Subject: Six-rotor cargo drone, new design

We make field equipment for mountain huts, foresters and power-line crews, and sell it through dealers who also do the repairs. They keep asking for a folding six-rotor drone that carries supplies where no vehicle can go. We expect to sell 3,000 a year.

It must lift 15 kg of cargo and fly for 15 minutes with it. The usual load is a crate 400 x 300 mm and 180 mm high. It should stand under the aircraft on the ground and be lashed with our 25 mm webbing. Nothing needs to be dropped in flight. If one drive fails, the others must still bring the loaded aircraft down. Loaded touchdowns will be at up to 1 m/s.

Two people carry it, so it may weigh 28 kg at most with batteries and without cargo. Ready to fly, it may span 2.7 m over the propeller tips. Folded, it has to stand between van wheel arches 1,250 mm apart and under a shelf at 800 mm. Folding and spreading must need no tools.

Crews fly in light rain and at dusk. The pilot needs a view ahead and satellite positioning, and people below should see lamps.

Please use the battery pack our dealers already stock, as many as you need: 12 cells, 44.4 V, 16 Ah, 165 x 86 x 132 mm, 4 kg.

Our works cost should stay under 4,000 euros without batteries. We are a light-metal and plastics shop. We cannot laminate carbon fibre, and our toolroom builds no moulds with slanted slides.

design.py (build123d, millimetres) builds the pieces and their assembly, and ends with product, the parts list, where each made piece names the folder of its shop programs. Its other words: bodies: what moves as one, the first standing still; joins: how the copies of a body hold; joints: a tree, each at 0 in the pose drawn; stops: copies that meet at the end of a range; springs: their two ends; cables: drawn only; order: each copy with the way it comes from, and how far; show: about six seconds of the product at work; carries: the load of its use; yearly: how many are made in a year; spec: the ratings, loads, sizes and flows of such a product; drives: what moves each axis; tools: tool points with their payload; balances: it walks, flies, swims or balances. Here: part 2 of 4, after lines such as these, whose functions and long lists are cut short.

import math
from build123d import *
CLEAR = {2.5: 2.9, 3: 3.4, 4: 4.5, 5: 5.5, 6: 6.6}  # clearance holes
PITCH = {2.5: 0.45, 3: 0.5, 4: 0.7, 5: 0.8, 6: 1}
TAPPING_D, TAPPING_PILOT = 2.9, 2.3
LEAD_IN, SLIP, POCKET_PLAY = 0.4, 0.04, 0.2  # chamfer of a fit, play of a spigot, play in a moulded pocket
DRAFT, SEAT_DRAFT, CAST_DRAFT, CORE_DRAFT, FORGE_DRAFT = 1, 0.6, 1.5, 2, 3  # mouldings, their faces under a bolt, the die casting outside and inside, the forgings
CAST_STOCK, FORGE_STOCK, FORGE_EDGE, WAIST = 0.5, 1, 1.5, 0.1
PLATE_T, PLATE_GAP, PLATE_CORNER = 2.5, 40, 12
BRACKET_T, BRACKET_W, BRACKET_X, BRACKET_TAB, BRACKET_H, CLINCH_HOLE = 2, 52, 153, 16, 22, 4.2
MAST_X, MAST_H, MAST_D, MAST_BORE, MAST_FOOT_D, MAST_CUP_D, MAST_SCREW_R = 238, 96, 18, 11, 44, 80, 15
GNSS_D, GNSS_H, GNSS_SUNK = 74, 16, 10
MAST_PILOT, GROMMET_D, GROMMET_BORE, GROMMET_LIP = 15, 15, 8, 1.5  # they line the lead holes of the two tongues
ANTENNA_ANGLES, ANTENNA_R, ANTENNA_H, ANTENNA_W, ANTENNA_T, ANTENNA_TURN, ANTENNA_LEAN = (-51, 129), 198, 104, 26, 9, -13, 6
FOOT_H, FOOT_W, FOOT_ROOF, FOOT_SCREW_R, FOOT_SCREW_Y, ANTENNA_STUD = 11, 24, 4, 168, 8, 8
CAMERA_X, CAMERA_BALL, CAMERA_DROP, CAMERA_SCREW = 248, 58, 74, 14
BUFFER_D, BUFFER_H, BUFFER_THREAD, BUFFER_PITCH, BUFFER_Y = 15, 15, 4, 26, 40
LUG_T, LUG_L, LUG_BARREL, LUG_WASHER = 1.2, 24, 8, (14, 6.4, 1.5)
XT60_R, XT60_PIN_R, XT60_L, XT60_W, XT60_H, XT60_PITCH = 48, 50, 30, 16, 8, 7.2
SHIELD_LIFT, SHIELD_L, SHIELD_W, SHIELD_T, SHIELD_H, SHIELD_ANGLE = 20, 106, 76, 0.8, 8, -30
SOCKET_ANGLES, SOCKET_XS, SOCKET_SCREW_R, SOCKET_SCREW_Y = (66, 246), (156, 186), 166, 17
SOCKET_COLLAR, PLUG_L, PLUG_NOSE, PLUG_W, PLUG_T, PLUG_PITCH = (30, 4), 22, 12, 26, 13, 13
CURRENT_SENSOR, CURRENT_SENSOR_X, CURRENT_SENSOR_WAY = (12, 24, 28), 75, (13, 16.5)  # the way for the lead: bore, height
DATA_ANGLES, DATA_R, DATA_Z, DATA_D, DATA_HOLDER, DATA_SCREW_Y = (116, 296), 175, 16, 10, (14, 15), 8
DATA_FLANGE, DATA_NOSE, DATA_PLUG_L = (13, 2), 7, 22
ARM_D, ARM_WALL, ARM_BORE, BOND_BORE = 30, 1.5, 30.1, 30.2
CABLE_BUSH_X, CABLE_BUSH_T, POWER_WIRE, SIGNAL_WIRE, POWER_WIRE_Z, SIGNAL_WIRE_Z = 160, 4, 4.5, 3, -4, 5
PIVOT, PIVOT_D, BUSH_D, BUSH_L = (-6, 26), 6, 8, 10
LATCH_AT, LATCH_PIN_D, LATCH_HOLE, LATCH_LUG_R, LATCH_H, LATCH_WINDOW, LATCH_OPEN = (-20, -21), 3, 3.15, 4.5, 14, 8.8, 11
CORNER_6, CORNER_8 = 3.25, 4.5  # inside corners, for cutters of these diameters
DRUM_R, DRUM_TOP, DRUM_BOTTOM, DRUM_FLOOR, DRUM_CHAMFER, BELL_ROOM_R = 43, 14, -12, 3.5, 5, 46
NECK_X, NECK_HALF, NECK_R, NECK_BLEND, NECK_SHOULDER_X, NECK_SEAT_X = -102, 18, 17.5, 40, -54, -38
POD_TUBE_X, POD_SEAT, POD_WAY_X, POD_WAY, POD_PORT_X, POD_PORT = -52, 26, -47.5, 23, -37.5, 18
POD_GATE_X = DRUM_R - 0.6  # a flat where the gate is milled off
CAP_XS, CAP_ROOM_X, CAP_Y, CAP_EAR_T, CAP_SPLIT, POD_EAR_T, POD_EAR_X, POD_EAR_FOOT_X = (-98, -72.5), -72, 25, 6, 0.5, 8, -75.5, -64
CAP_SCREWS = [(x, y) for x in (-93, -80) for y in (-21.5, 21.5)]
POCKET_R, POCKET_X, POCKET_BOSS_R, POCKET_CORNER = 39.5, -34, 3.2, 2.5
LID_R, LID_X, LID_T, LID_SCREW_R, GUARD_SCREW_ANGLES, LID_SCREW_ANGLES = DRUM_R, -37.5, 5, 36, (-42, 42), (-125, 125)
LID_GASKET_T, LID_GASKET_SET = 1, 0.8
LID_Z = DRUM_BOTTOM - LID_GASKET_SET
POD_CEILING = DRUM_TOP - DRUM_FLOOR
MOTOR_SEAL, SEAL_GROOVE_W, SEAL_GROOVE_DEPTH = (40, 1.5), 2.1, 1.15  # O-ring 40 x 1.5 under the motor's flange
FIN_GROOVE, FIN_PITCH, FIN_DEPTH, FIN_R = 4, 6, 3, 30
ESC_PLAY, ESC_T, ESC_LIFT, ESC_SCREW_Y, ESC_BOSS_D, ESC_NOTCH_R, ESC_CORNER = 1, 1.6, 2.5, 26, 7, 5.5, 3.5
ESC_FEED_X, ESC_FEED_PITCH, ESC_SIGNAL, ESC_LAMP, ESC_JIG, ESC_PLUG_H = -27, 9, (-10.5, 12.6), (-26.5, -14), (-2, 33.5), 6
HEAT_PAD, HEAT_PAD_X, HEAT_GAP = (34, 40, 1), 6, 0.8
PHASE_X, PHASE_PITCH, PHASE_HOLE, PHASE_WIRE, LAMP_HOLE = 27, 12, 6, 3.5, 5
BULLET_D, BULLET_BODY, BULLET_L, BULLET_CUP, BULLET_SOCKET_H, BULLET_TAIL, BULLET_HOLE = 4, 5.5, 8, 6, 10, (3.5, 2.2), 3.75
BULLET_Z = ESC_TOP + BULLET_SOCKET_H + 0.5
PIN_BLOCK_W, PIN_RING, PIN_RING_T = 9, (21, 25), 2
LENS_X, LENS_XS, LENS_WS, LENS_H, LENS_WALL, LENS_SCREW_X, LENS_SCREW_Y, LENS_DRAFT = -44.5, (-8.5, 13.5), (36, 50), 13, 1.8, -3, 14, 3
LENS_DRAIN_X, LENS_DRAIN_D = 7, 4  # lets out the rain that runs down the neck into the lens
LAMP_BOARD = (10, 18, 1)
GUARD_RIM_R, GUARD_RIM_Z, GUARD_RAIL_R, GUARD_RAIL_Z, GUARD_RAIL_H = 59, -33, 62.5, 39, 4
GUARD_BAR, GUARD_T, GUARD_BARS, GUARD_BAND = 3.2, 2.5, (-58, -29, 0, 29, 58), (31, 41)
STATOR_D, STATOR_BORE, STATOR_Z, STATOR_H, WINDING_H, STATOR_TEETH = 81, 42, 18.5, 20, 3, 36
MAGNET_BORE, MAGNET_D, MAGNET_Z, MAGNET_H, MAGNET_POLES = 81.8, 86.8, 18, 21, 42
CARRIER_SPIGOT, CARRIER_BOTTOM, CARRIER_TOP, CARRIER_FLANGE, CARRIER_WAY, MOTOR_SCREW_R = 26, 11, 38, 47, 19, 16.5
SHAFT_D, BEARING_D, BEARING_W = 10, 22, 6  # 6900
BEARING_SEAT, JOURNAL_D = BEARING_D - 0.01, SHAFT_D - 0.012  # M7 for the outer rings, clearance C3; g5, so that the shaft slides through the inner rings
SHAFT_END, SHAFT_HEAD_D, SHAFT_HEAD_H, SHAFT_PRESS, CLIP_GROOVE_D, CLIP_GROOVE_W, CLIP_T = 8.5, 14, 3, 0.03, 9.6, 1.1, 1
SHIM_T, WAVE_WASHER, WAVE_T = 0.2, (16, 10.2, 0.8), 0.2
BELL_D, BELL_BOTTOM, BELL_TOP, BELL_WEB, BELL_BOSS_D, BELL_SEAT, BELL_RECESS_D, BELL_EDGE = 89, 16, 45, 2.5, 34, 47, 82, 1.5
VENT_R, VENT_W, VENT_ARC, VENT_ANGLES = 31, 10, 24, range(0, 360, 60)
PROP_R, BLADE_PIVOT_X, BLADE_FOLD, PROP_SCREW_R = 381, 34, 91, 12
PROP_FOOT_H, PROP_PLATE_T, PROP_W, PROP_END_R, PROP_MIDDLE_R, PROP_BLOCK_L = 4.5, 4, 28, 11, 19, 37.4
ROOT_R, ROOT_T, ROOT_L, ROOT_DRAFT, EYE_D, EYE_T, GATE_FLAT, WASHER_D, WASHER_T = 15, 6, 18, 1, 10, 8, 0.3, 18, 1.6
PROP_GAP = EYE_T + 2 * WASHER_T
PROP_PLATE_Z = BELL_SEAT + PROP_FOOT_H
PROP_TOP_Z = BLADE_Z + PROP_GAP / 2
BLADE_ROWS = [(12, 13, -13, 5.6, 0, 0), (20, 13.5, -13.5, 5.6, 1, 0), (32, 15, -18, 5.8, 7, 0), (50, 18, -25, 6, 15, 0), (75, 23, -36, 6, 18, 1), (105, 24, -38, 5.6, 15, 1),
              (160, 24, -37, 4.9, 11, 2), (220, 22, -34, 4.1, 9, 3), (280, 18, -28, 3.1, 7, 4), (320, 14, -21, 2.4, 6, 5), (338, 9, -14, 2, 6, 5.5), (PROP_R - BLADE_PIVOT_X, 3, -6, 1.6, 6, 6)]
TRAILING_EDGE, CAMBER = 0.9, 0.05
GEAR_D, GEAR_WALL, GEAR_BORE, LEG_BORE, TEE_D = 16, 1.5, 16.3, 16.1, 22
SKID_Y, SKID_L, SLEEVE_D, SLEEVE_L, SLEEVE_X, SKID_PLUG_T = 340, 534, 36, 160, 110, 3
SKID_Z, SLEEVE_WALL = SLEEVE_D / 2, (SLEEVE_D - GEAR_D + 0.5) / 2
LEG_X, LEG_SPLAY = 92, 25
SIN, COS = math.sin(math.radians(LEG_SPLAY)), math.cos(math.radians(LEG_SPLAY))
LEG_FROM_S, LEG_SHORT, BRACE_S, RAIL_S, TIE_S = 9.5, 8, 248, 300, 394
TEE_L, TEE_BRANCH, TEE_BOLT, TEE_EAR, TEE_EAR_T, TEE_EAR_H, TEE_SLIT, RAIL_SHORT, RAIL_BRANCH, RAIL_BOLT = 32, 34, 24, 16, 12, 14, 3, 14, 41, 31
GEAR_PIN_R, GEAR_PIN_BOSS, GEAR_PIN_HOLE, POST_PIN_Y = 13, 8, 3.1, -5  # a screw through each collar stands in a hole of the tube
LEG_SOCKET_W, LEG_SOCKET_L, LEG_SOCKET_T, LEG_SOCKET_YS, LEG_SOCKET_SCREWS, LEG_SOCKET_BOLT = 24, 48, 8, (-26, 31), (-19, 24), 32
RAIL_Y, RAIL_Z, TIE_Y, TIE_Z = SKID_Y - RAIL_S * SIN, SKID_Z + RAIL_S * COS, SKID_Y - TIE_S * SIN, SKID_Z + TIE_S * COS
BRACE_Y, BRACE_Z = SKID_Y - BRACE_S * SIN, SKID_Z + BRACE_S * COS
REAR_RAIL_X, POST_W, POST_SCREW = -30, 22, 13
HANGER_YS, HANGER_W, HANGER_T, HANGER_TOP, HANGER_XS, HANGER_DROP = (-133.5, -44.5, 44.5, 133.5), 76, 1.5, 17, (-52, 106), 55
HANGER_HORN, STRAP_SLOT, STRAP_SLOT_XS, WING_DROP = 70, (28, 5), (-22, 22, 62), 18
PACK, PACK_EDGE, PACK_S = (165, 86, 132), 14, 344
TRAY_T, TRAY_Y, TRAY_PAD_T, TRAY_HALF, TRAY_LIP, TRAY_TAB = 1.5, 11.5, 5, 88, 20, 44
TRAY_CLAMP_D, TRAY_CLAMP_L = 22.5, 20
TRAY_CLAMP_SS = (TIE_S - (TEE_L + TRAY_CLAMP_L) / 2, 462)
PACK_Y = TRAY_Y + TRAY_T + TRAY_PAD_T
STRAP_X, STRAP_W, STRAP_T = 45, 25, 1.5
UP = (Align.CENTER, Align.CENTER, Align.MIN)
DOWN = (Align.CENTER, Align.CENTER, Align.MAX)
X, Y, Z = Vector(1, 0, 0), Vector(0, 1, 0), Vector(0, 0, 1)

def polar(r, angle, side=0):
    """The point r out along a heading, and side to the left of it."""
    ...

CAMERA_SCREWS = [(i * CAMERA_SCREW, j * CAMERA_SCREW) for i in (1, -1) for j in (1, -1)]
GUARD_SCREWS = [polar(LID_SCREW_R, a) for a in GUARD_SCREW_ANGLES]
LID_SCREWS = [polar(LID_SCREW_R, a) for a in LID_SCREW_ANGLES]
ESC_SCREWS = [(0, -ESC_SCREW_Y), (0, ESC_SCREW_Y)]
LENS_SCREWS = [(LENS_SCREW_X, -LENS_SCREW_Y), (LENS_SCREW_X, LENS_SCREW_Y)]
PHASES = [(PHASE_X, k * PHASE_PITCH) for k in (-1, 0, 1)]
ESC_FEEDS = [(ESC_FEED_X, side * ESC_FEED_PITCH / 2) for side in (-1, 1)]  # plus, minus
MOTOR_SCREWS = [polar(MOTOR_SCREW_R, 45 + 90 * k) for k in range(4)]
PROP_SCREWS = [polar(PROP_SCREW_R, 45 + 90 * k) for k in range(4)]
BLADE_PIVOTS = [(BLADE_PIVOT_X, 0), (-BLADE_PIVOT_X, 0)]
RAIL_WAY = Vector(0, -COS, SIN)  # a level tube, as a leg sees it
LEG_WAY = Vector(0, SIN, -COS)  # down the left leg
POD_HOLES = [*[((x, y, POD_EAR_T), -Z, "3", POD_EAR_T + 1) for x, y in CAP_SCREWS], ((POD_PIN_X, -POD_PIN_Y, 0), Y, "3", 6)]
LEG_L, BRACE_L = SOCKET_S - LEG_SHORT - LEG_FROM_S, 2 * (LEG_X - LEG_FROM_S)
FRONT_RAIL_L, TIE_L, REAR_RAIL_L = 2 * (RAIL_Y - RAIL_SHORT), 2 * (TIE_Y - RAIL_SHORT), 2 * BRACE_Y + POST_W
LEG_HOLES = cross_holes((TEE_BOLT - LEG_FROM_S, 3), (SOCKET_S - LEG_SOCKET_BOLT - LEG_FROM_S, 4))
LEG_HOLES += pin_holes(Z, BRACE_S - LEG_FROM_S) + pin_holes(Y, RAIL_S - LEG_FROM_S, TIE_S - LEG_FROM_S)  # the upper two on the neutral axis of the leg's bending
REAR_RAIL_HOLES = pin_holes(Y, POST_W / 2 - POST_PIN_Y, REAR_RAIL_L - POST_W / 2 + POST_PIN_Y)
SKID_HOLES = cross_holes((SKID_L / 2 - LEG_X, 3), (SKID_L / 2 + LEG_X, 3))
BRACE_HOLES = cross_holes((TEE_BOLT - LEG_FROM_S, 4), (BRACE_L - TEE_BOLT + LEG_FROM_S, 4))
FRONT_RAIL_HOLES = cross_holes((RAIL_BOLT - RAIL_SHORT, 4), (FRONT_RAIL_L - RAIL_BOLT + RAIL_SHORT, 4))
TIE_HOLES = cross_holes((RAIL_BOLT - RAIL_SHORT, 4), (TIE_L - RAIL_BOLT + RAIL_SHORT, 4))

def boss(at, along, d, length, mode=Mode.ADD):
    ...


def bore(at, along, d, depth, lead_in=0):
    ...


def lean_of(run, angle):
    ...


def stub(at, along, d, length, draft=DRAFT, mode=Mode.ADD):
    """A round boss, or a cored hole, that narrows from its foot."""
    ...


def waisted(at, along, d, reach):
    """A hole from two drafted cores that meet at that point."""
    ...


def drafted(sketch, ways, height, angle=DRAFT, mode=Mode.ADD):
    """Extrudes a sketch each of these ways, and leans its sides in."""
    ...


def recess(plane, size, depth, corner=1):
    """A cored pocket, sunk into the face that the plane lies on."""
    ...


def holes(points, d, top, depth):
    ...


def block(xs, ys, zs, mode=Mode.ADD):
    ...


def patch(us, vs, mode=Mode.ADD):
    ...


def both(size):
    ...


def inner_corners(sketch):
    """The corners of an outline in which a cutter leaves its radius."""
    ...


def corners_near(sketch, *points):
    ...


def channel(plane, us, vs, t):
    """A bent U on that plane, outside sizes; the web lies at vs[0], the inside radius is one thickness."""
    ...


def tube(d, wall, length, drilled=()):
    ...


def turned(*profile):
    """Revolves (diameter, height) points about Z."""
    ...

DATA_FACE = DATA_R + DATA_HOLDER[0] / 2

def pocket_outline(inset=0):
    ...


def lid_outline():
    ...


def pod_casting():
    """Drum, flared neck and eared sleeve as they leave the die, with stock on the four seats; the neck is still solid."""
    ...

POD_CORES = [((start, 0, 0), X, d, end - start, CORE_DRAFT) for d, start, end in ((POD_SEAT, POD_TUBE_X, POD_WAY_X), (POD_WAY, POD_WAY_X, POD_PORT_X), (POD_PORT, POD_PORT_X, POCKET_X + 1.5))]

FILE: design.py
def make_pod_base():
    """Drum for the speed controller, flaring into a neck that takes the tube."""
    with BuildPart() as base:
        add(pod_casting())
        for cored in POD_CORES:
            stub(*cored, Mode.SUBTRACT)
        holes([(0, 0)], 2 * BELL_ROOM_R, NECK_HALF, NECK_HALF - DRUM_TOP)
        for xs, top in (((NECK_SEAT_X, DRUM_R), DRUM_BOTTOM), ((NECK_X, 0), -NECK_HALF), ((NECK_X, CAP_ROOM_X), CAP_SPLIT), ((POD_GATE_X, DRUM_R + 1), NECK_HALF)):
            block(xs, both(3 * DRUM_R), (-NECK_HALF - 1, top), Mode.SUBTRACT)
        bore((NECK_X, 0, 0), X, ARM_BORE, POD_TUBE_X - NECK_X, LEAD_IN)
        with BuildSketch(Plane.XY.offset(DRUM_TOP)):
            Circle(SEAL_R + SEAL_GROOVE_W / 2)
            Circle(SEAL_R - SEAL_GROOVE_W / 2, mode=Mode.SUBTRACT)
        extrude(amount=-SEAL_GROOVE_DEPTH, mode=Mode.SUBTRACT)
        for d, points in POD_FLOOR_HOLES.items():
            holes(points, d, DRUM_TOP, DRUM_FLOOR)
        for x, y in GUARD_SCREWS + LID_SCREWS:
            blind_thread((x, y, DRUM_BOTTOM), Z, 3, LID_THREAD)
        for x, y in LENS_SCREWS:
            blind_thread((LENS_X + x, y, -NECK_HALF), Z, 2.5, LENS_THREAD)
        bore((LENS_X, 0, -NECK_HALF), Z, LAMP_HOLE, NECK_HALF - 4)
        for hole in POD_HOLES:
            bore(*hole)
    return base.part


POD_FLOOR_HOLES = {CARRIER_SPIGOT: [(0, 0)], CLEAR[4]: MOTOR_SCREWS, PHASE_HOLE: PHASES}
SEAL_R = sum(MOTOR_SEAL) / 2
LID_THREAD, LENS_THREAD, MOTOR_THREAD = 10, 7, 11


def blind_thread(at, along, d, depth):
    bore(at, along, d, depth)
    bore(at, along, d - PITCH[d], depth + 3 * PITCH[d])


CAP_HOLES = [((x, y, -CAP_EAR_T), Z, CLEAR[3], CAP_EAR_T) for x, y in CAP_SCREWS]


def cap_section():
    with BuildSketch(Plane.YZ.offset(CAP_XS[0])) as section:
        Circle(NECK_R)
        patch(both(2 * CAP_Y), (-CAP_EAR_T, 0))
        patch(both(2 * CAP_Y), (-CAP_SPLIT, NECK_R), Mode.SUBTRACT)
        fillet(inner_corners(section), 1.5)
        Circle(ARM_BORE / 2, mode=Mode.SUBTRACT)
        fillet(section.vertices().filter_by(lambda v: abs(v.X) > CAP_Y - 0.1), 1)
    return section.sketch


def make_pod_cap():
    with BuildPart() as cap:
        extrude(cap_section(), CAP_XS[1] - CAP_XS[0], dir=X)
        for hole in CAP_HOLES:
            bore(*hole)
    return cap.part


FIN_GROOVES = [(math.floor(math.sqrt(FIN_R**2 - y * y)), y) for y in (FIN_PITCH * (k - 3.5) for k in range(8))]  # half length, place


def make_pod_lid():
    """Ribbed heat sink that shuts the drum and carries the speed controller. Z = 0 is its joint face."""
    with BuildPart() as lid:
        extrude(lid_outline(), LID_T, dir=-Z)
        with BuildSketch() as table:
            with Locations((HEAT_PAD_X, 0)):
                RectangleRounded(*HEAT_PAD[:2], 2)
            SlotCenterToCenter(2 * ESC_SCREW_Y, ESC_BOSS_D, rotation=90)
            fillet(inner_corners(table), CORNER_8)
        extrude(amount=ESC_LIFT - HEAT_GAP)
        for x, y in ESC_SCREWS:
            boss((x, y, 0), Z, ESC_BOSS_D, ESC_LIFT)
        with BuildSketch(Plane.XY.offset(-LID_T)):
            for half, y in FIN_GROOVES:
                with Locations((0, y)):
                    SlotCenterToCenter(2 * half, FIN_GROOVE)
        extrude(amount=FIN_DEPTH, mode=Mode.SUBTRACT)
        holes(GUARD_SCREWS + LID_SCREWS, CLEAR[3], 0, LID_T)
        holes(ESC_SCREWS, 3, ESC_LIFT, ESC_LIFT + LID_T)
    return lid.part


def make_lid_gasket():
    with BuildPart() as gasket:
        extrude(lid_outline(), LID_GASKET_T, dir=Z)
        extrude(pocket_outline(), LID_GASKET_T, dir=Z, mode=Mode.SUBTRACT)
        holes(GUARD_SCREWS + LID_SCREWS, CLEAR[3], LID_GASKET_T, LID_GASKET_T)
    return gasket.part


def make_pin_carrier():
    """Potted under the drum's ceiling, it holds the pins of the phase and battery leads; the controller's sockets slide onto them as the lid goes on, one way only."""
    with BuildPart() as carrier:
        with BuildSketch(Plane.XY.offset(POD_CEILING)):
            Circle(PIN_RING[1])
            patch((0, PHASE_X), both(2 * PHASE_PITCH))
            Circle(PIN_RING[0], mode=Mode.SUBTRACT)
        extrude(amount=-PIN_RING_T)
        with BuildSketch(Plane.XY.offset(POD_CEILING)) as sleeves:
            with Locations((ESC_FEED_X, 0)):
                SlotCenterToCenter(ESC_FEED_PITCH, PIN_BLOCK_W, rotation=90)
            with Locations(*PHASES):
                Circle(PIN_BLOCK_W / 2)
            with Locations((PHASE_X - 1, 0)):
                Rectangle(2 * PIN_RING_T, 2 * PHASE_PITCH)
        drafted(sleeves.sketch, [-Z], POD_CEILING - BULLET_Z)
        for x, y in PHASES:  # spigots that locate it and line the leads' holes
            stub((x, y, POD_CEILING), Z, PHASE_HOLE - POCKET_PLAY, DRUM_FLOOR)
            waisted((x, y, POD_CEILING), Z, PHASE_WIRE + POCKET_PLAY + WAIST, DRUM_FLOOR)
        for x, y in PHASES + ESC_FEEDS:
            stub((x, y, BULLET_Z), Z, BULLET_BODY + POCKET_PLAY + 0.05, BULLET_CUP, SEAT_DRAFT, Mode.SUBTRACT)
        for x, y in ESC_FEEDS:  # the battery leads come in from the side
            recess(Plane((x - PIN_BLOCK_W / 2, y, BULLET_Z), x_dir=X, z_dir=-Z), (PIN_BLOCK_W, POWER_WIRE + 2 * POCKET_PLAY), POWER_WIRE + POCKET_PLAY)
    return carrier.part


def make_heat_pad():
    with BuildPart() as pad:
        with BuildSketch():
            RectangleRounded(*HEAT_PAD[:2], 2)
        extrude(amount=HEAT_PAD[2])
    return pad.part


def controller_outline():
    with BuildSketch() as outline:
        Circle(POCKET_R - ESC_PLAY)
        patch((POCKET_X + ESC_PLAY, -DRUM_R), both(2 * DRUM_R), Mode.SUBTRACT)
        with Locations(*GUARD_SCREWS, *LID_SCREWS):
            Circle(ESC_NOTCH_R, mode=Mode.SUBTRACT)
        fillet(outline.vertices(), ESC_CORNER)
    return outline.sketch


def make_speed_controller():
    with BuildPart() as board:
        extrude(controller_outline(), ESC_T, dir=Z)
        holes(ESC_SCREWS, 3.2, ESC_T, ESC_T)
        holes([*PHASES, *ESC_FEEDS, ESC_JIG], BULLET_HOLE, ESC_T, ESC_T)
    return board.part


def make_lamp_board():
    with BuildPart() as board:
        Box(*LAMP_BOARD, align=UP)
    return board.part


LENS_SEAT, LENS_WELL = 2, 6  # plastic under each screw's head, and the room round it


def lens_outline(inset=0):
    (back, front), (narrow, wide) = LENS_XS, LENS_WS
    side = [(back, narrow / 2), (NECK_SEAT_X - LENS_X - 2, wide / 2), (front, wide / 2)]
    with BuildSketch() as outline:
        Polygon(*[(x, -y) for x, y in side], *side[::-1], align=None)
        fillet(outline.vertices(), 5)
        if inset:
            offset(amount=-inset)
    return outline.sketch


def make_lens():
    """Clear cover of the lamp; it flares with the neck and laps over the edge of the drum's lid. Z points away from the pod."""
    with BuildPart() as lens:
        drafted(lens_outline(), [Z], LENS_H, LENS_DRAFT)
        fillet(lens.edges().group_by(Axis.Z)[-1], 2.5)
        with BuildSketch() as hollows:
            add(lens_outline(LENS_WALL))
            for x, y in LENS_SCREWS:  # each boss is tied to the flank and to the back wall
                for toward in ((x - 3, 1.4 * y), (x - 6, y)):
                    SlotCenterPoint(toward, (x, y), LENS_WELL + 2.2, mode=Mode.SUBTRACT)
        drafted(hollows.sketch, [Z], LENS_H - LENS_WALL, LENS_DRAFT, Mode.SUBTRACT)
        for x, y in LENS_SCREWS:  # a well for each screw's head
            stub((x, y, LENS_H), -Z, LENS_WELL, LENS_H - LENS_SEAT, mode=Mode.SUBTRACT)
        holes(LENS_SCREWS, CLEAR[2.5], LENS_SEAT, LENS_SEAT)
        holes([(LENS_DRAIN_X, 0)], LENS_DRAIN_D, LENS_H, LENS_WALL)
    return lens.part


GUARD_Z = LID_Z - LID_T - GUARD_T
GUARD_LEAN = Vector(GUARD_RAIL_R - GUARD_RIM_R, 0, GUARD_RAIL_Z - GUARD_RIM_Z)  # lets the halves of the mould pass between rim and rail
GUARD_FAN = [(0, GUARD_Z + GUARD_T / 2), (GUARD_BAND[1], GUARD_Z + GUARD_T / 2), (GUARD_RIM_R - GUARD_T, GUARD_RIM_Z), (GUARD_RIM_R, GUARD_RIM_Z)]  # middle of the fan, as (radius, height)


def make_guard():
    """A band under the lid, five spokes down to a rim, and five bars up to a rail round the outboard side of the motor."""
    def arc(inside, width, over):
        SlotArc(Edge.make_circle(inside + width / 2, start_angle=GUARD_BARS[0] - over, end_angle=GUARD_BARS[-1] + over), width)

    with BuildPart() as guard:
        with BuildSketch(Plane.XY.offset(GUARD_RIM_Z - GUARD_T)):
            arc(GUARD_BAND[0], GUARD_BAND[1] - GUARD_BAND[0] - 0.5, 0)
            arc(GUARD_RIM_R - GUARD_T, GUARD_T, 2)
            for a in GUARD_BARS:
                with Locations(polar((LID_SCREW_R + GUARD_RIM_R - 1) / 2, a)):
                    Rectangle(GUARD_RIM_R - 1 - LID_SCREW_R, GUARD_T, rotation=a)
        extrude(amount=-GUARD_RIM_Z)
        with BuildSketch(Plane.XZ):
            fan = [*GUARD_FAN[:-1], (GUARD_RAIL_R, GUARD_RIM_Z)]
            Polygon(*[(r, z - GUARD_T / 2) for r, z in fan], *[(r, z + GUARD_T / 2) for r, z in fan[::-1]], align=None)
        revolve(axis=Axis.Z, mode=Mode.INTERSECT)
        foot, head = (Vector(GUARD_RIM_R, 0, GUARD_RIM_Z) + GUARD_LEAN * ((z - GUARD_RIM_Z) / GUARD_LEAN.Z) for z in (GUARD_RIM_Z - GUARD_T / 2, GUARD_RAIL_Z + GUARD_RAIL_H / 2))
        for a in GUARD_BARS:
            with BuildSketch(Plane(foot.rotate(Axis.Z, a), z_dir=Z)):
                with Locations(polar(GUARD_BAR / 6, a)):  # two arcs that meet on the parting line
                    Circle(0.53 * GUARD_BAR)
                with Locations(polar(-GUARD_BAR / 6, a)):
                    Circle(0.53 * GUARD_BAR, mode=Mode.INTERSECT)
            extrude(amount=(head - foot).length, dir=GUARD_LEAN.rotate(Axis.Z, a))
        with BuildSketch(Plane.XY.offset(GUARD_RAIL_Z)):
            arc(GUARD_RAIL_R, GUARD_T, 3)
        extrude(amount=GUARD_RAIL_H / 2, both=True)
        holes(GUARD_SCREWS, CLEAR[3], GUARD_Z + GUARD_T, GUARD_T)
    return guard.part


def make_carrier():
    """Holds the stator outside and the two bearings inside."""
    low, high, c = CARRIER_BOTTOM, CARRIER_TOP, LEAD_IN
    spigot, seat = CARRIER_SPIGOT - SLIP, STATOR_BORE - SLIP
    with BuildPart() as carrier:
        turned((BEARING_D + 2 * c, low), (spigot - 2 * c, low), (spigot, low + c), (spigot, DRUM_TOP), (CARRIER_FLANGE, DRUM_TOP), (CARRIER_FLANGE, STATOR_Z), (seat, STATOR_Z),
               (seat, high - c), (seat - 2 * c, high), (BEARING_D + 2 * c, high), (BEARING_SEAT, high - c), (BEARING_SEAT, high - BEARING_W), (CARRIER_WAY, high - BEARING_W),
               (CARRIER_WAY, low + BEARING_W), (BEARING_SEAT, low + BEARING_W), (BEARING_SEAT, low + c))
        for x, y in MOTOR_SCREWS:
            blind_thread((x, y, DRUM_TOP), Z, 4, MOTOR_THREAD)
    return carrier.part


BELL_CEILING = MAGNET_Z + MAGNET_H


def make_bell():
    with BuildPart() as bell:
        turned((MAGNET_D + 0.6, BELL_BOTTOM), (BELL_D, BELL_BOTTOM), (BELL_D, BELL_TOP - BELL_EDGE), (BELL_D - 2 * BELL_EDGE, BELL_TOP), (BELL_BOSS_D, BELL_TOP), (BELL_BOSS_D, BELL_SEAT), (SHAFT_D, BELL_SEAT),
               (SHAFT_D, BELL_CEILING), (BELL_BOSS_D, BELL_CEILING), (BELL_BOSS_D, BELL_TOP - BELL_WEB), (BELL_RECESS_D, BELL_TOP - BELL_WEB), (BELL_RECESS_D, BELL_CEILING), (MAGNET_D, BELL_CEILING), (MAGNET_D, BELL_BOTTOM + 0.3))
        with BuildSketch(Plane.XY.offset(BELL_TOP)):
            for a in VENT_ANGLES:
                SlotArc(Edge.make_circle(VENT_R, start_angle=a - VENT_ARC / 2, end_angle=a + VENT_ARC / 2), VENT_W)
        extrude(amount=-BELL_WEB, mode=Mode.SUBTRACT)
        holes(PROP_SCREWS, 4, BELL_SEAT, BELL_SEAT - BELL_CEILING)
    return bell.part


def make_shaft():
    """Pressed into the bell, it carries no torque. Its head centres the propeller, its circlip takes the thrust, and a wave washer under the bell preloads both bearings."""
    top, c, groove = BELL_SEAT + SHAFT_HEAD_H, LEAD_IN, CARRIER_BOTTOM - CLIP_GROOVE_W
    head = SHAFT_HEAD_D - SLIP
    with BuildPart() as shaft:
        turned((0, SHAFT_END), (JOURNAL_D - 2 * c, SHAFT_END), (JOURNAL_D, SHAFT_END + c), (JOURNAL_D, groove), (CLIP_GROOVE_D, groove), (CLIP_GROOVE_D, CARRIER_BOTTOM), (JOURNAL_D, CARRIER_BOTTOM),
               (JOURNAL_D, BELL_CEILING - c), (SHAFT_D + SHAFT_PRESS, BELL_CEILING), (SHAFT_D + SHAFT_PRESS, BELL_SEAT), (head, BELL_SEAT), (head, top - c), (head - 2 * c, top), (0, top))
    return shaft.part


# ---------------------------------------------------------------- propellers
def prop_plate_outline(z):
    flank = math.degrees(math.acos((PROP_MIDDLE_R - PROP_END_R) / BLADE_PIVOT_X))
    (x0, y0), (x1, y1) = polar(PROP_MIDDLE_R, flank), polar(PROP_END_R, flank)
    with BuildSketch(Plane.XY.offset(z)) as outline:
        Circle(PROP_MIDDLE_R)
        with PolarLocations(0, 2):
            Polygon((x0, y0), (x0, -y0), (BLADE_PIVOT_X + x1, -y1), (BLADE_PIVOT_X + x1, y1), align=None)
        with Locations(*BLADE_PIVOTS):
            Circle(PROP_END_R)
    return outline.sketch


def make_propeller_hub():
    """Foot on the bell, lower plate, and the block that stops the folded blades."""
    with BuildPart() as hub:
        boss((0, 0, BELL_SEAT), Z, BELL_BOSS_D, PROP_FOOT_H)
        extrude(prop_plate_outline(PROP_PLATE_Z), PROP_PLATE_T)
        with BuildSketch(Plane.XY.offset(PROP_TOP_Z)):
            RectangleRounded(PROP_BLOCK_L, PROP_W, 1)
        extrude(amount=-PROP_GAP)
        bore((0, 0, BELL_SEAT), Z, SHAFT_HEAD_D, PROP_TOP_Z - BELL_SEAT)
        holes(PROP_SCREWS, CLEAR[4], PROP_TOP_Z, PROP_TOP_Z - BELL_SEAT)
        holes(BLADE_PIVOTS, PIVOT_D + 0.02, PROP_TOP_Z, PROP_TOP_Z - BELL_SEAT)
    return hub.part


def make_propeller_plate():
    with BuildPart() as plate:
        extrude(prop_plate_outline(0), PROP_PLATE_T)
        holes(PROP_SCREWS, CLEAR[4], PROP_PLATE_T, PROP_PLATE_T)
        holes(BLADE_PIVOTS, PIVOT_D + 0.02, PROP_PLATE_T, PROP_PLATE_T)
    return plate.part


def mean_line(u, x, lead, trail, pitch, rise):
    """A point of the arched line through a section; the arch fades out toward the flat root."""
    y = lead + (trail - lead) * u
    return Vector(x, y, rise + y * math.tan(math.radians(pitch)) + 4 * CAMBER * min(pitch / 6, 1) * (lead - trail) * u * (1 - u))

def aerofoil(x, lead, trail, thick, pitch, rise):
    """A cambered section; its thickness is laid off along Z, the way it leaves the mould."""
    points = []
    for k in range(-8, 9):
        u = 1 - math.cos(k * math.pi / 16)  # 0 at the leading edge, 1 at the trailing edge
        swell = 2.6 * math.sqrt(u) * (1 - u) * (thick - TRAILING_EDGE / 2)
        points.append(mean_line(u, x, lead, trail, pitch, rise) + Z * math.copysign((swell + TRAILING_EDGE * math.sqrt(u)) / 2, k))
    return Face(Wire([Edge.make_spline(points, parameters=list(range(17))), Edge.make_line(points[-1], points[0])]))


def make_blade_ccw():
    """Aerofoil and solid root, moulded round a brass bush."""
    with BuildPart() as blade:
        loft([aerofoil(*row) for row in BLADE_ROWS])
        with BuildSketch() as root:
            Circle(ROOT_R)
            patch((0, ROOT_L), both(2 * ROOT_R))
            fillet(root.vertices().group_by(Axis.X)[-1], 2)
            patch((-ROOT_R, GATE_FLAT - ROOT_R), both(ROOT_R), Mode.SUBTRACT)
        extrude(amount=ROOT_T / 2, both=True, taper=ROOT_DRAFT)
        holes([(0, 0)], EYE_D, ROOT_T / 2, ROOT_T)
    return blade.part


def make_blade_bush():
    """A spool that the root is moulded round: it spreads the bolt's pull, and its flanges take the squeeze of the washers."""
    with BuildPart() as bush:
        Cylinder(WASHER_D / 2, EYE_T)
        Cylinder(WASHER_D / 2, ROOT_T, mode=Mode.SUBTRACT)
        Cylinder(EYE_D / 2, ROOT_T)
        holes([(0, 0)], PIVOT_D + 0.05, EYE_T / 2, EYE_T)
    return bush.part


def make_blade_cw():
    with BuildPart() as blade:
        add(make_blade_ccw().mirror(Plane.XZ))
    return blade.part


def make_leg():
    return tube(GEAR_D, GEAR_WALL, LEG_L, LEG_HOLES)


def make_skid():
    return tube(GEAR_D, GEAR_WALL, SKID_L, SKID_HOLES)


def make_brace():
    return tube(GEAR_D, GEAR_WALL, BRACE_L, BRACE_HOLES)


def make_front_rail():
    return tube(GEAR_D, GEAR_WALL, FRONT_RAIL_L, FRONT_RAIL_HOLES)


def make_rear_rail():
    return tube(GEAR_D, GEAR_WALL, REAR_RAIL_L, REAR_RAIL_HOLES)


def make_tie_tube():
    return tube(GEAR_D, GEAR_WALL, TIE_L, TIE_HOLES)


def make_skid_sleeve():
    return tube(SLEEVE_D, SLEEVE_WALL, SLEEVE_L)


def make_leg_socket():
    """Flange under the bottom plate with a leaning post for the leg."""
    down, across = Vector(LEG_WAY.Y, LEG_WAY.Z), Vector(COS, SIN) * (LEG_SOCKET_W / 2)
    with BuildPart() as socket:
        with BuildSketch(Plane.YZ) as section:
            Polygon(down * -8 - across, down * LEG_SOCKET_L - across, down * LEG_SOCKET_L + across, down * -8 + across, align=None)
            patch(LEG_SOCKET_YS, (0, 20), Mode.SUBTRACT)
            patch(LEG_SOCKET_YS, (-LEG_SOCKET_T, 0))
            fillet(inner_corners(section), CORNER_8)
            fillet(corners_near(section, *[(y, -LEG_SOCKET_T) for y in LEG_SOCKET_YS]), 3)
        extrude(amount=LEG_SOCKET_W / 2, both=True)
        bore(LEG_WAY * LEG_SOCKET_L, -LEG_WAY, LEG_BORE, LEG_SOCKET_L - LEG_SHORT, LEAD_IN)
        bore(LEG_WAY * LEG_SOCKET_BOLT - X * (LEG_SOCKET_W / 2), X, CLEAR[4], LEG_SOCKET_W)
        holes([(0, y) for y in LEG_SOCKET_SCREWS], 5, 0, LEG_SOCKET_T + 2)
    return socket.part


def bolt_seat(at, along, d):
    """Flat seats for a bolt's head and nut on a round sleeve."""
    for side in (1, -1):
        stub(at, along * side, 2 * d + 2, TEE_D / 2 + 0.5)


def bolt_hole(at, along, d):
    waisted(at, along, CLEAR[d], TEE_D)


def pin_boss(at, along):
    """Takes the screw whose tip stands in the tube; made before the tube's bore."""
    stub(at, along, GEAR_PIN_BOSS, GEAR_PIN_R)
    bore(at, along, TAPPING_PILOT, GEAR_PIN_R)


def slit(plane, reach, length):
    """A clamp's slit. It runs from the plane's origin along its X, and widens that way."""
    near, far = TEE_SLIT / 2, TEE_SLIT / 2 + lean_of(reach, SEAT_DRAFT)
    with BuildSketch(plane) as gap:
        Polygon((0, -near), (reach, -far), (reach, far), (0, near), align=None)
    extrude(gap.sketch, length / 2, both=True, mode=Mode.SUBTRACT)


def pinch_collar():
    """A sleeve along Z with two ears toward +X, drafted along X and along Y. It is a tee's first feature."""
    root, tip = (TEE_EAR_T / 2 + lean_of(run, SEAT_DRAFT) for run in (TEE_EAR, -TEE_EAR))
    flank = polar(TEE_EAR_H / 2, 85)
    with BuildSketch(Plane.XZ) as ear:
        side = [(0, flank[1] + lean_of(TEE_EAR + flank[0], 5)), (TEE_EAR + flank[0], flank[1])]
        with BuildLine():
            Polyline(*side[::-1], *[(x, -z) for x, z in side])
            ThreePointArc((side[1][0], -side[1][1]), (TEE_EAR + TEE_EAR_H / 2, 0), side[1])
        make_face()
    drafted(ear.sketch, [Y, -Y], root + 1)
    with BuildSketch() as wedge:
        Polygon((0, -root), (2 * TEE_EAR, -tip), (2 * TEE_EAR, tip), (0, root), align=None)
    extrude(wedge.sketch, TEE_L, both=True, mode=Mode.INTERSECT)
    boss((0, 0, -TEE_L / 2), Z, TEE_D, TEE_L)


def pinch_cuts():
    bore((0, 0, -TEE_L), Z, GEAR_BORE, 2 * TEE_L)
    slit(Plane.XY, 2 * TEE_EAR, 2 * TEE_L)
    bolt_hole((TEE_EAR, 0, 0), Y, 4)


def make_skid_tee():
    with BuildPart() as tee:
        boss((-TEE_L / 2, 0, 0), X, TEE_D, TEE_L)
        boss((0, 0, 0), Z, TEE_D - 1, TEE_BRANCH)
        bolt_seat((0, 0, 0), Y, 3)
        bolt_seat((0, 0, TEE_BOLT), X, 3)
        bore((-TEE_L / 2, 0, 0), X, GEAR_BORE, TEE_L, LEAD_IN)
        bore((0, 0, TEE_BRANCH), -Z, GEAR_BORE, TEE_BRANCH - LEG_FROM_S, LEAD_IN)
        bolt_hole((0, 0, 0), Y, 3)
        bolt_hole((0, 0, TEE_BOLT), X, 3)
    return tee.part


def make_brace_tee():
    with BuildPart() as tee:
        pinch_collar()
        boss((0, 0, 0), -X, TEE_D - 0.5, TEE_BRANCH)
        bolt_seat((-TEE_BOLT, 0, 0), Y, 4)
        pin_boss((0, 0, 0), Y)
        pinch_cuts()
        bore((-TEE_BRANCH, 0, 0), X, GEAR_BORE, TEE_BRANCH - LEG_FROM_S, LEAD_IN)
        bolt_hole((-TEE_BOLT, 0, 0), Y, 4)
    return tee.part


def make_rail_tee_right():
    with BuildPart() as crotch:  # cored out behind the rail's shoulder
        boss((0, 0, 0), RAIL_WAY, GEAR_D - 2 * GEAR_WALL, RAIL_BRANCH)
        bore((0, 0, -TEE_L), Z, TEE_D - 2, 2 * TEE_L)
    with BuildPart() as tee:
        pinch_collar()
        boss((0, 0, 0), RAIL_WAY, TEE_D - 0.5, RAIL_BRANCH)
        bolt_seat(RAIL_WAY * RAIL_BOLT, X, 4)
        pin_boss((0, 0, 0), -X)
        pinch_cuts()
        bore(RAIL_WAY * RAIL_BRANCH, -RAIL_WAY, GEAR_BORE, RAIL_BRANCH - RAIL_SHORT, LEAD_IN)
        add(crotch.part, mode=Mode.SUBTRACT)
        bolt_hole(RAIL_WAY * RAIL_BOLT, X, 4)
    return tee.part


def make_rail_tee_left():
    with BuildPart() as tee:
        add(make_rail_tee_right().mirror(Plane.YZ))
    return tee.part


TRAY_CLAMP_CORES = [((10.3, 7.2), (3.6, 3.8), 1), ((TEE_EAR + 1, 6.5), (5, 5), 4)]  # place, size, and floor from the middle


def make_tray_clamp():
    """One bolt pinches the leg and holds the tray on the pad, which is cored from both ends."""
    with BuildPart() as clamp:
        with BuildSketch() as plan:
            Circle(TRAY_CLAMP_D / 2)
            patch((-4, TEE_EAR + 6), (0, TRAY_Y))
            patch((0, TEE_EAR + 6), (-TEE_EAR_T / 2, 0))
            patch((0, 2 * TEE_EAR), both(TEE_SLIT), Mode.SUBTRACT)
            fillet(plan.vertices().filter_by(lambda v: v.X > 1), 1)
        drafted(plan.sketch, [Z, -Z], TRAY_CLAMP_L / 2, SEAT_DRAFT)
        for side in (1, -1):
            for at, size, floor in TRAY_CLAMP_CORES:
                recess(Plane((*at, side * TRAY_CLAMP_L / 2), x_dir=X, z_dir=side * Z), size, TRAY_CLAMP_L / 2 - floor)
        waisted((0, 0, 0), Z, GEAR_BORE, TRAY_CLAMP_L)
        bolt_hole((TEE_EAR, 0, 0), Y, 4)
    return clamp.part


POST_H = RAIL_Z - BRACE_Z
POST_JAW, POST_POCKET, JAW_POCKET = POST_SCREW + 6, (POST_W - 5, POST_H - 20), (4.5, 7)
JAW_MIDDLE = (POST_W + TEE_SLIT) / 4


def make_rail_post():
    """Pinches the brace below and the rear rail, square to it, above; cored to a web between them, and in each jaw."""
    with BuildPart() as post:
        with BuildSketch(Plane.XZ) as front:
            patch(both(POST_W), (-POST_JAW, POST_H + POST_JAW))
            fillet(front.vertices(), 2)
            patch(both(TEE_SLIT), (POST_H, POST_H + POST_W), Mode.SUBTRACT)
        drafted(front.sketch, [Y, -Y], POST_W / 2, SEAT_DRAFT)
        pin_boss((0, POST_PIN_Y, POST_H), -X)
        waisted((0, 0, 0), X, GEAR_BORE, POST_W)
        waisted((0, 0, POST_H), Y, GEAR_BORE, POST_W)
        for side in (1, -1):
            face = side * POST_W / 2
            slit(Plane((0, 0, -POST_W / 2), x_dir=side * X, z_dir=Z), POST_W, POST_W)
            recess(Plane((face, 0, POST_H / 2), x_dir=Y, z_dir=side * X), POST_POCKET, POST_W / 2 - 1.2)
            for across in (JAW_MIDDLE, -JAW_MIDDLE):
                recess(Plane((face, across, -POST_SCREW), x_dir=Y, z_dir=side * X), JAW_POCKET, POST_W / 2 - 3.8)
                recess(Plane((across, face, POST_H + POST_SCREW), x_dir=X, z_dir=side * Y), JAW_POCKET, POST_W / 2 - 3.8)
        bolt_hole((0, 0, -POST_SCREW), Y, 4)
        bolt_hole((0, 0, POST_H + POST_SCREW), X, 4)
    return post.part


# ---------------------------------------------------------------- cargo hangers and battery trays
def hanger_cheek():
    """One side of a hanger, in X and Z from the rails' height: lashing slots and a horn at each end."""
    rear, front = HANGER_XS
    with BuildSketch() as cheek:
        Polygon((rear, HANGER_TOP), (rear, -HANGER_DROP - 10), (rear + 8, -HANGER_DROP - 10), (rear + 18, -HANGER_DROP), (front - 32, -HANGER_DROP), (front - 22, -HANGER_HORN), (front - 14, -HANGER_HORN),
                (front - 10, -HANGER_DROP), (front, -HANGER_DROP + 10), (front, HANGER_TOP), align=None)
        fillet(cheek.vertices().filter_by(lambda v: v.Y < 0), 3)
        with Locations((LEG_X, 0), (REAR_RAIL_X, 0)):
            Circle(GEAR_BORE / 2 + 0.05, mode=Mode.SUBTRACT)
        with Locations(*[(x, -HANGER_DROP + 11) for x in STRAP_SLOT_XS]):
            SlotOverall(*STRAP_SLOT, mode=Mode.SUBTRACT)
    return cheek.sketch


def make_cargo_hanger():  # passive: cargo is strapped through the slots
    with BuildPart() as hanger:
        extrude(channel(Plane.YZ.offset(HANGER_XS[0]), both(HANGER_W), (HANGER_TOP, -HANGER_HORN), HANGER_T), HANGER_XS[1] - HANGER_XS[0], dir=X)
        extrude(Plane.XZ * hanger_cheek(), HANGER_W, both=True, mode=Mode.INTERSECT)
    return hanger.part


HANGER_CLAMP_T, HANGER_CLAMP_W, HANGER_KEY_H = 24, HANGER_W - 2 * HANGER_T - 0.4, HANGER_TOP - HANGER_T - 0.3


def make_hanger_clamp():
    """Fills the hanger's width on the front rail, and a flat-topped rib keys it to the web; a wing nut draws its two ears together."""
    width = HANGER_CLAMP_W
    with BuildPart() as clamp:
        boss((0, -width / 2, 0), Y, TEE_D - 1, width)
        with BuildSketch(Plane.YZ):
            patch(both(3.5), (0, HANGER_KEY_H))
        extrude(amount=HANGER_CLAMP_T / 2, both=True, taper=SEAT_DRAFT)
        with BuildSketch(Plane.YZ), Locations((0, -WING_DROP / 2)):
            SlotCenterToCenter(WING_DROP, 16, rotation=90)
        extrude(amount=TEE_EAR_T / 2 - 0.5, both=True, taper=DRAFT)
        for side in (1, -1):
            stub((0, 0, -WING_DROP), side * X, 12, HANGER_CLAMP_T / 2)
            bore((0, side * width / 2, 0), -side * Y, GEAR_BORE, width / 2, LEAD_IN)
        slit(Plane((0, 0, 0), x_dir=-Z, z_dir=Y), 2 * WING_DROP, width + 2)
        bolt_hole((0, 0, -WING_DROP), X, 4)
        with BuildSketch(Plane.YZ.offset(-HANGER_CLAMP_T / 2)):  # trap for the bolt's head
            with Locations((0, -WING_DROP)):
                RegularPolygon(3.65, 6, major_radius=False)
        extrude(amount=3, taper=DRAFT, mode=Mode.SUBTRACT)
    return clamp.part


TRAY_FLOOR, TRAY_TOP = PACK_S - TRAY_T, PACK_S + PACK[2]
TRAY_FRONT, TRAY_END = PACK_Y + PACK[1] + TRAY_T, PACK[0] / 2 + 0.5 + TRAY_T  # outside of the lip and of the end tabs
TRAY_SHELF_HALF, TRAY_MIDDLE = TRAY_END - 2 * TRAY_T, PACK_Y + PACK[1] / 2
TRAY_SCREWS = [(side * (LEG_X - TEE_EAR), s) for s in TRAY_CLAMP_SS for side in (1, -1)]


def tray_back():
    """The back of a tray, in X and along the legs, with a wing on each side for the clamps."""
    with BuildSketch() as back:
        patch(both(2 * TRAY_HALF), (TRAY_FLOOR + 6, TRAY_TOP))
        fillet(back.vertices(), 4)
        patch(both(2 * TRAY_SHELF_HALF), (TRAY_FLOOR + 2 * TRAY_T, TRAY_TOP))
        with Locations(*TRAY_SCREWS):
            Circle(CLEAR[4] / 2, mode=Mode.SUBTRACT)
        with Locations((0, PACK_S + PACK[2] / 2)):
            RectangleRounded(50, 80, 10, mode=Mode.SUBTRACT)
    return back.sketch


def make_battery_tray():
    """Back, shelf, front lip and two end tabs from one blank."""
    with BuildPart() as tray:
        extrude(channel(Plane.YZ, (TRAY_Y, TRAY_FRONT), (TRAY_FLOOR, TRAY_FLOOR + TRAY_LIP), TRAY_T), TRAY_SHELF_HALF, both=True)
        for side in (1, -1):
            block((side * TRAY_TAB / 2, side * TRAY_END), (TRAY_FRONT - 2 * TRAY_T, TRAY_FRONT), (TRAY_FLOOR, TRAY_TOP), Mode.SUBTRACT)
        extrude(channel(Plane.XZ.offset(-TRAY_MIDDLE), both(2 * TRAY_END), (TRAY_FLOOR, TRAY_FLOOR + TRAY_LIP), TRAY_T), TRAY_TAB / 2, both=True)
        extrude(Plane.XZ.offset(-TRAY_Y) * tray_back(), TRAY_T, dir=Y)
        for x, s in TRAY_SCREWS:
            bore((x, TRAY_Y, s), Y, CLEAR[4], TRAY_T)
    return tray.part


TRAY_PAD, TRAY_PAD_X = (40, 100), 48


def make_tray_pad():
    with BuildPart() as pad:
        with BuildSketch():
            RectangleRounded(*TRAY_PAD, 5)
        extrude(amount=TRAY_PAD_T)
    return pad.part


# ---------------------------------------------------------------- standard parts
def key_socket(top, flats, depth):
    with BuildSketch(Plane.XY.offset(top)) as key:
        RegularPolygon(flats / 2, 6, major_radius=False)
    extrude(key.sketch, -depth, mode=Mode.SUBTRACT)


def make_cap_screw(d, length):  # ISO 4762
    head, key = {2.5: (4.5, 2), 3: (5.5, 2.5), 4: (7, 3), 5: (8.5, 4)}[d]
    with BuildPart() as screw:
        Cylinder(head / 2, d, align=UP)
        Cylinder(d / 2, length, align=DOWN)
        key_socket(d, key, 0.55 * d)
    return screw.part


def make_button_screw(d, length):  # ISO 7380
    head, key = 1.9 * d if d < 6 else 10.5, {3: 2, 4: 2.5, 5: 3, 6: 4}[d]
    with BuildPart() as screw:
        turned((0, -length), (d, -length), (d, 0), (head, 0), (head, 0.2 * d), (0.55 * head, 0.55 * d), (0, 0.55 * d))
        key_socket(0.55 * d, key, 0.35 * d)
    return screw.part


def make_tapping_screw(length):
    with BuildPart() as screw:
        turned((0, -length), (0.6, -length), (TAPPING_D, 2.3 - length), (TAPPING_D, 0), (5.5, 0), (5.5, 1.4), (3.6, 2.4), (0, 2.4))
    return screw.part


def make_nut(d, locking=True):  # ISO 10511, or ISO 4032
    flats, hexagon, high = {3: (5.5, 2.4, 4), 4: (7, 3.2, 5), 5: (8, 4.7, 6.2), 6: (10, 5.2, 5.2)}[d]
    with BuildPart() as nut:
        with BuildSketch():
            RegularPolygon(flats / 2, 6, major_radius=False)
        extrude(amount=hexagon)
        if locking:
            Cylinder(0.46 * flats, high, align=UP)
        bore((0, 0, 0), Z, d, high)
    return nut.part


def make_clinch_nut():  # M3
    with BuildPart() as nut:
        turned((3, -0.9), (CLINCH_HOLE, -0.9), (CLINCH_HOLE, 0), (6.3, 0), (6.3, 1.5), (3, 1.5))
    return nut.part


SHOULDER_NECK, SHOULDER_THREAD = 2.4, 9.5


def make_shoulder_screw(length):  # ISO 7379, shoulder 6, M5; Z = 0 at the shoulder's end
    head, high, relief = 10, 4.5, 2
    with BuildPart() as screw:
        boss((0, 0, length), Z, head, high)
        chamfer(screw.edges().group_by(Axis.Z)[-1], 0.04 * head)
        key_socket(length + high, 3, 2.4)
        boss((0, 0, length), -Z, 0.94 * PIVOT_D, relief)
        boss((0, 0, 0), Z, PIVOT_D, length - relief)
        chamfer(screw.edges().group_by(Axis.Z)[0], 0.03 * PIVOT_D)
        boss((0, 0, 0), -Z, 3.86, SHOULDER_NECK)
        boss((0, 0, -SHOULDER_NECK), -Z, 5, SHOULDER_THREAD - SHOULDER_NECK)
        chamfer(screw.edges().group_by(Axis.Z)[0], 0.6 * PITCH[5])
    return screw.part


def make_wave_washer():  # three waves, at its working height
    outside, inside, high = WAVE_WASHER
    wave = (high - WAVE_T) / 2
    rim = lambda d: Edge.make_spline([(*polar(d / 2, a), wave + wave * math.cos(math.radians(3 * a))) for a in range(0, 360, 10)], periodic=True)
    with BuildPart() as washer:
        extrude(Face.make_surface_from_curves(rim(inside), rim(outside)), WAVE_T, dir=Z)
    return washer.part


def make_motor_seal():
    with BuildPart() as seal:
        Torus(SEAL_R, MOTOR_SEAL[1] / 2)
    return seal.part


def make_hexagon_bolt():  # ISO 4017 M4 x 30
    with BuildPart() as bolt:
        with BuildSketch():
            RegularPolygon(3.5, 6, major_radius=False)
        extrude(amount=2.8)
        Cylinder(2, 30, align=DOWN)
    return bolt.part


def make_wing_nut():  # M4
    with BuildPart() as nut:
        turned((0, 0), (8, 0), (6.4, 5.2), (0, 5.2))
        with BuildSketch(Plane.XZ):
            for side in (1, -1):
                Polygon(*[(side * x, z) for x, z in ((3, 1), (7.6, 4.8), (10, 9.2), (6.8, 10.4), (3, 5.2))[::side]], align=None)
        extrude(amount=0.8, both=True)
        bore((0, 0, 0), Z, 4, 5.2)
    return nut.part


def make_standoff():  # hexagon, M3 x 20 with a 6 mm stud
    with BuildPart() as standoff:
        with BuildSketch():
            RegularPolygon(2.75, 6, major_radius=False)
        extrude(amount=SHIELD_LIFT)
        Cylinder(1.5, 6, align=DOWN)
        bore((0, 0, SHIELD_LIFT), -Z, 3, 8)
    return standoff.part


def make_dowel():  # ISO 8734
    with BuildPart() as pin:
        Cylinder(LATCH_PIN_D / 2, LATCH_H, align=UP)
    return pin.part


def make_bearing_outer():
    with BuildPart() as outer:
        turned((14.4, 0.3), (CARRIER_WAY, 0.3), (CARRIER_WAY, 0), (BEARING_D, 0), (BEARING_D, BEARING_W), (CARRIER_WAY, BEARING_W), (CARRIER_WAY, BEARING_W - 0.3), (14.4, BEARING_W - 0.3))
    return outer.part


def make_circlip():  # DIN 471, 10 x 1
    with BuildPart() as clip:
        with BuildSketch():
            Circle(6.6)
            patch((-4.5, 4.5), (-7, 0))
            Circle(CLIP_GROOVE_D / 2, mode=Mode.SUBTRACT)
            patch((-1.4, 1.4), (-7, 0), Mode.SUBTRACT)
        extrude(amount=CLIP_T)
    return clip.part


def make_buffer():
    with BuildPart() as buffer:
        Cylinder(BUFFER_D / 2, BUFFER_H, align=UP)
        bore((0, 0, 0), Z, 4, BUFFER_THREAD)
        bore((0, 0, BUFFER_H), -Z, 4, BUFFER_THREAD)
    return buffer.part


def make_grommet():
    low, high = -GROMMET_LIP, PLATE_T + GROMMET_LIP
    with BuildPart() as grommet:
        turned((GROMMET_BORE, low), (GROMMET_D - 2, low), (GROMMET_D, 0), (MAST_BORE, 0), (MAST_BORE, PLATE_T), (GROMMET_D, PLATE_T), (GROMMET_D - 2, high), (GROMMET_BORE, high))
    return grommet.part


def make_plug(*head):
    shank = GEAR_D - 2 * GEAR_WALL + 0.6
    with BuildPart() as plug:
        turned((0, -11), (shank - 1.5, -11), (shank, -9), (shank, 0), (GEAR_D, 0), *head, (0, head[-1][1]))
    return plug.part


# ---------------------------------------------------------------- bought units
def make_stator():
    """Core of insulated 0.2 mm laminations, with a coil on each tooth."""
    with BuildPart() as stator:
        with BuildSketch(Plane.XY.offset(STATOR_Z)):
            Circle(STATOR_D / 2)
            Circle(STATOR_BORE / 2, mode=Mode.SUBTRACT)
        extrude(amount=STATOR_H)
        with BuildSketch(Plane.XY.offset(STATOR_Z - WINDING_H)):
            with PolarLocations(31.5, STATOR_TEETH):
                Rectangle(14, 4)
        extrude(amount=STATOR_H + 2 * WINDING_H)
    return stator.part


def make_module(size):
    """A boxed electronic unit."""
    with BuildPart() as box:
        with BuildSketch():
            RectangleRounded(*size[:2], 3)
        extrude(amount=size[2])
        chamfer(box.edges().group_by(Axis.Z)[-1], 1.5)
    return box.part


def make_gnss():
    with BuildPart() as puck:
        Cylinder(GNSS_D / 2, GNSS_H, align=UP)
        fillet(puck.edges().group_by(Axis.Z)[-1], 5)
    return puck.part


def make_antenna():
    """A flat blade that leans outward from its stud."""
    with BuildPart() as antenna:
        with BuildSketch():
            RectangleRounded(ANTENNA_T, ANTENNA_W, 2, rotation=ANTENNA_TURN)
        extrude(amount=ANTENNA_H, dir=Z.rotate(Axis.Y, ANTENNA_LEAN))
        chamfer(antenna.edges().group_by(Axis.Z)[-1], 1)
        boss((0, 0, 0), -Z, ANTENNA_STUD, 5)
    return antenna.part


def make_camera():
    """Base, yoke and ball, hanging from Z = 0."""
    with BuildPart() as camera:
        boss((0, 0, 0), -Z, 48, 14)
        with BuildSketch(Plane.YZ) as yoke:
            patch(both(CAMERA_BALL + 6), (-CAMERA_DROP - 8, -13))
            fillet(yoke.vertices(), 7)
            patch(both(CAMERA_BALL - 6), (-CAMERA_DROP - 8, -22), Mode.SUBTRACT)
        extrude(amount=10, both=True)
        with Locations((0, 0, -CAMERA_DROP)):
            Sphere(CAMERA_BALL / 2, rotation=(0, 90, 0))
        boss((0, 0, -CAMERA_DROP), X, 24, CAMERA_BALL / 2 + 1)
        bore((CAMERA_BALL / 2 + 1, 0, -CAMERA_DROP), -X, 18, 1.5)
        holes(CAMERA_SCREWS, 3, 0, 7)
    return camera.part


def make_pack():
    with BuildPart() as pack:
        Box(*PACK, align=(Align.CENTER, Align.MIN, Align.MIN))
        fillet(pack.edges(), PACK_EDGE)
    return pack.part


def make_strap():
    ys, ss = (TRAY_Y, PACK_Y + PACK[1]), (TRAY_FLOOR, TRAY_TOP)
    with BuildPart() as strap:
        with BuildSketch(Plane.YZ) as loop:
            patch((ys[0] - STRAP_T, ys[1] + STRAP_T), (ss[0] - STRAP_T, ss[1] + STRAP_T))
            fillet(corners_near(loop, (ys[0], ss[0]), (ys[1], ss[0]), (ys[0], ss[1])), 2 * STRAP_T)
            fillet(corners_near(loop, (ys[1], ss[1])), PACK_EDGE + STRAP_T)
            with BuildSketch(mode=Mode.SUBTRACT) as held:
                patch(ys, ss)
                fillet(corners_near(held, (ys[1], ss[1])), PACK_EDGE)
        extrude(amount=STRAP_W / 2, both=True)
        block(both(STRAP_W + 6), (ys[1] + STRAP_T, ys[1] + 5), (TRAY_TOP - 40, TRAY_TOP - 26))  # buckle
    return strap.part


def plug_nose():
    with BuildSketch(Plane.YZ.offset(SOCKET_XS[1])) as nose:
        with Locations((0, PLUG_T / 2)):
            Rectangle(PLUG_W - 2, PLUG_T - 2)
        chamfer(nose.vertices().group_by(Axis.X)[-1], 3)  # the key, on the side of plus
    return nose.sketch


def make_battery_socket():
    with BuildPart() as socket:
        block(SOCKET_XS, both(PLUG_W), (0, PLUG_T))
        block((SOCKET_XS[0], SOCKET_XS[0] + SOCKET_COLLAR[1]), both(SOCKET_COLLAR[0]), (0, PLUG_T))
        extrude(plug_nose(), PLUG_NOSE, dir=-X, mode=Mode.SUBTRACT)
    return socket.part


def make_battery_plug():
    with BuildPart() as plug:
        block((SOCKET_XS[1], SOCKET_XS[1] + PLUG_L), both(PLUG_W), (0, PLUG_T))
        fillet(plug.edges().filter_by(Axis.X), 2)
        extrude(plug_nose(), PLUG_NOSE, dir=-X)
    return plug.part


DATA_MOUTH = DATA_FACE + DATA_FLANGE[1]


def data_nose():
    with BuildSketch(Plane.YZ.offset(DATA_MOUTH)) as nose:
        with Locations((0, DATA_Z)):
            Circle(DATA_NOSE / 2)
        patch(both(DATA_NOSE), (DATA_Z + DATA_NOSE / 2 - 1, DATA_Z + DATA_NOSE), Mode.SUBTRACT)  # the key
    return nose.sketch


def make_data_socket():
    with BuildPart() as socket:
        boss((DATA_FACE, 0, DATA_Z), -X, DATA_D, DATA_HOLDER[0])
        boss((DATA_FACE, 0, DATA_Z), X, *DATA_FLANGE)
        extrude(data_nose(), DATA_NOSE, dir=-X, mode=Mode.SUBTRACT)
    return socket.part


def make_data_plug():
    with BuildPart() as plug:
        boss((DATA_MOUTH, 0, DATA_Z), X, DATA_D, DATA_PLUG_L)
        chamfer(plug.edges().group_by(Axis.X)[-1], 2)
        extrude(data_nose(), DATA_NOSE, dir=-X)
    return plug.part


def make_bullet_pin():
    with BuildPart() as pin:
        turned((0, -BULLET_L), (BULLET_D - 1.6, -BULLET_L), (BULLET_D, 1 - BULLET_L), (BULLET_D, 0), (BULLET_BODY, 0), (BULLET_BODY, BULLET_CUP), (0, BULLET_CUP))
    return pin.part


def make_bullet_socket():
    with BuildPart() as socket:
        Cylinder(BULLET_BODY / 2, BULLET_SOCKET_H, align=UP)
        boss((0, 0, 0), -Z, *BULLET_TAIL)
        bore((0, 0, BULLET_SOCKET_H), -Z, BULLET_D, BULLET_L + 0.5, LEAD_IN)
    return socket.part


def make_arm_connector():
    with BuildPart() as pair:
        block((XT60_R, XT60_R + XT60_L), both(XT60_W), (0, XT60_H))
        chamfer(pair.edges().filter_by(Axis.X).group_by(Axis.Y)[0], 2)  # the key, which an XT60 has on the side of minus
    return pair.part


def make_current_sensor():
    """Stands on the bottom plate beside the distribution board; a pack's lead runs through it, and the lead's lug passes too."""
    (d, height), length = CURRENT_SENSOR_WAY, CURRENT_SENSOR[0]
    with BuildPart() as sensor:
        Box(*CURRENT_SENSOR, align=UP)
        bore((-length / 2, 0, height), X, d, length)
    return sensor.part


def make_ring_lug():
    with BuildPart() as lug:
        with BuildSketch():
            Circle(6)
            patch((0, LUG_L), both(LUG_BARREL - 1))
            Circle(3.2, mode=Mode.SUBTRACT)
        extrude(amount=LUG_T)
        boss((LUG_L / 2, 0, LUG_BARREL / 2 + 0.2), X, LUG_BARREL, LUG_L / 2)
    return lug.part


# ---------------------------------------------------------------- places
def aim(at, along):
    """Puts a screw's head or a nut on a face; along points away from that face."""
    return Location(Plane(at, z_dir=along))


def over(points, z, frame=Location()):
    return [frame * Pos(x, y, z) for x, y in points]


def under(points, z, frame=Location()):
    return [frame * Pos(x, y, z) * Rot(180, 0, 0) for x, y in points]


def each(frames, *places):
    return [frame * place for frame in frames for place in places]


def through(frames, at, along, grip):
    """Places of bolts and of their nuts, grip apart."""
    return each(frames, aim(Vector(at) + along * (grip / 2), along)), each(frames, aim(Vector(at) - along * (grip / 2), -along))
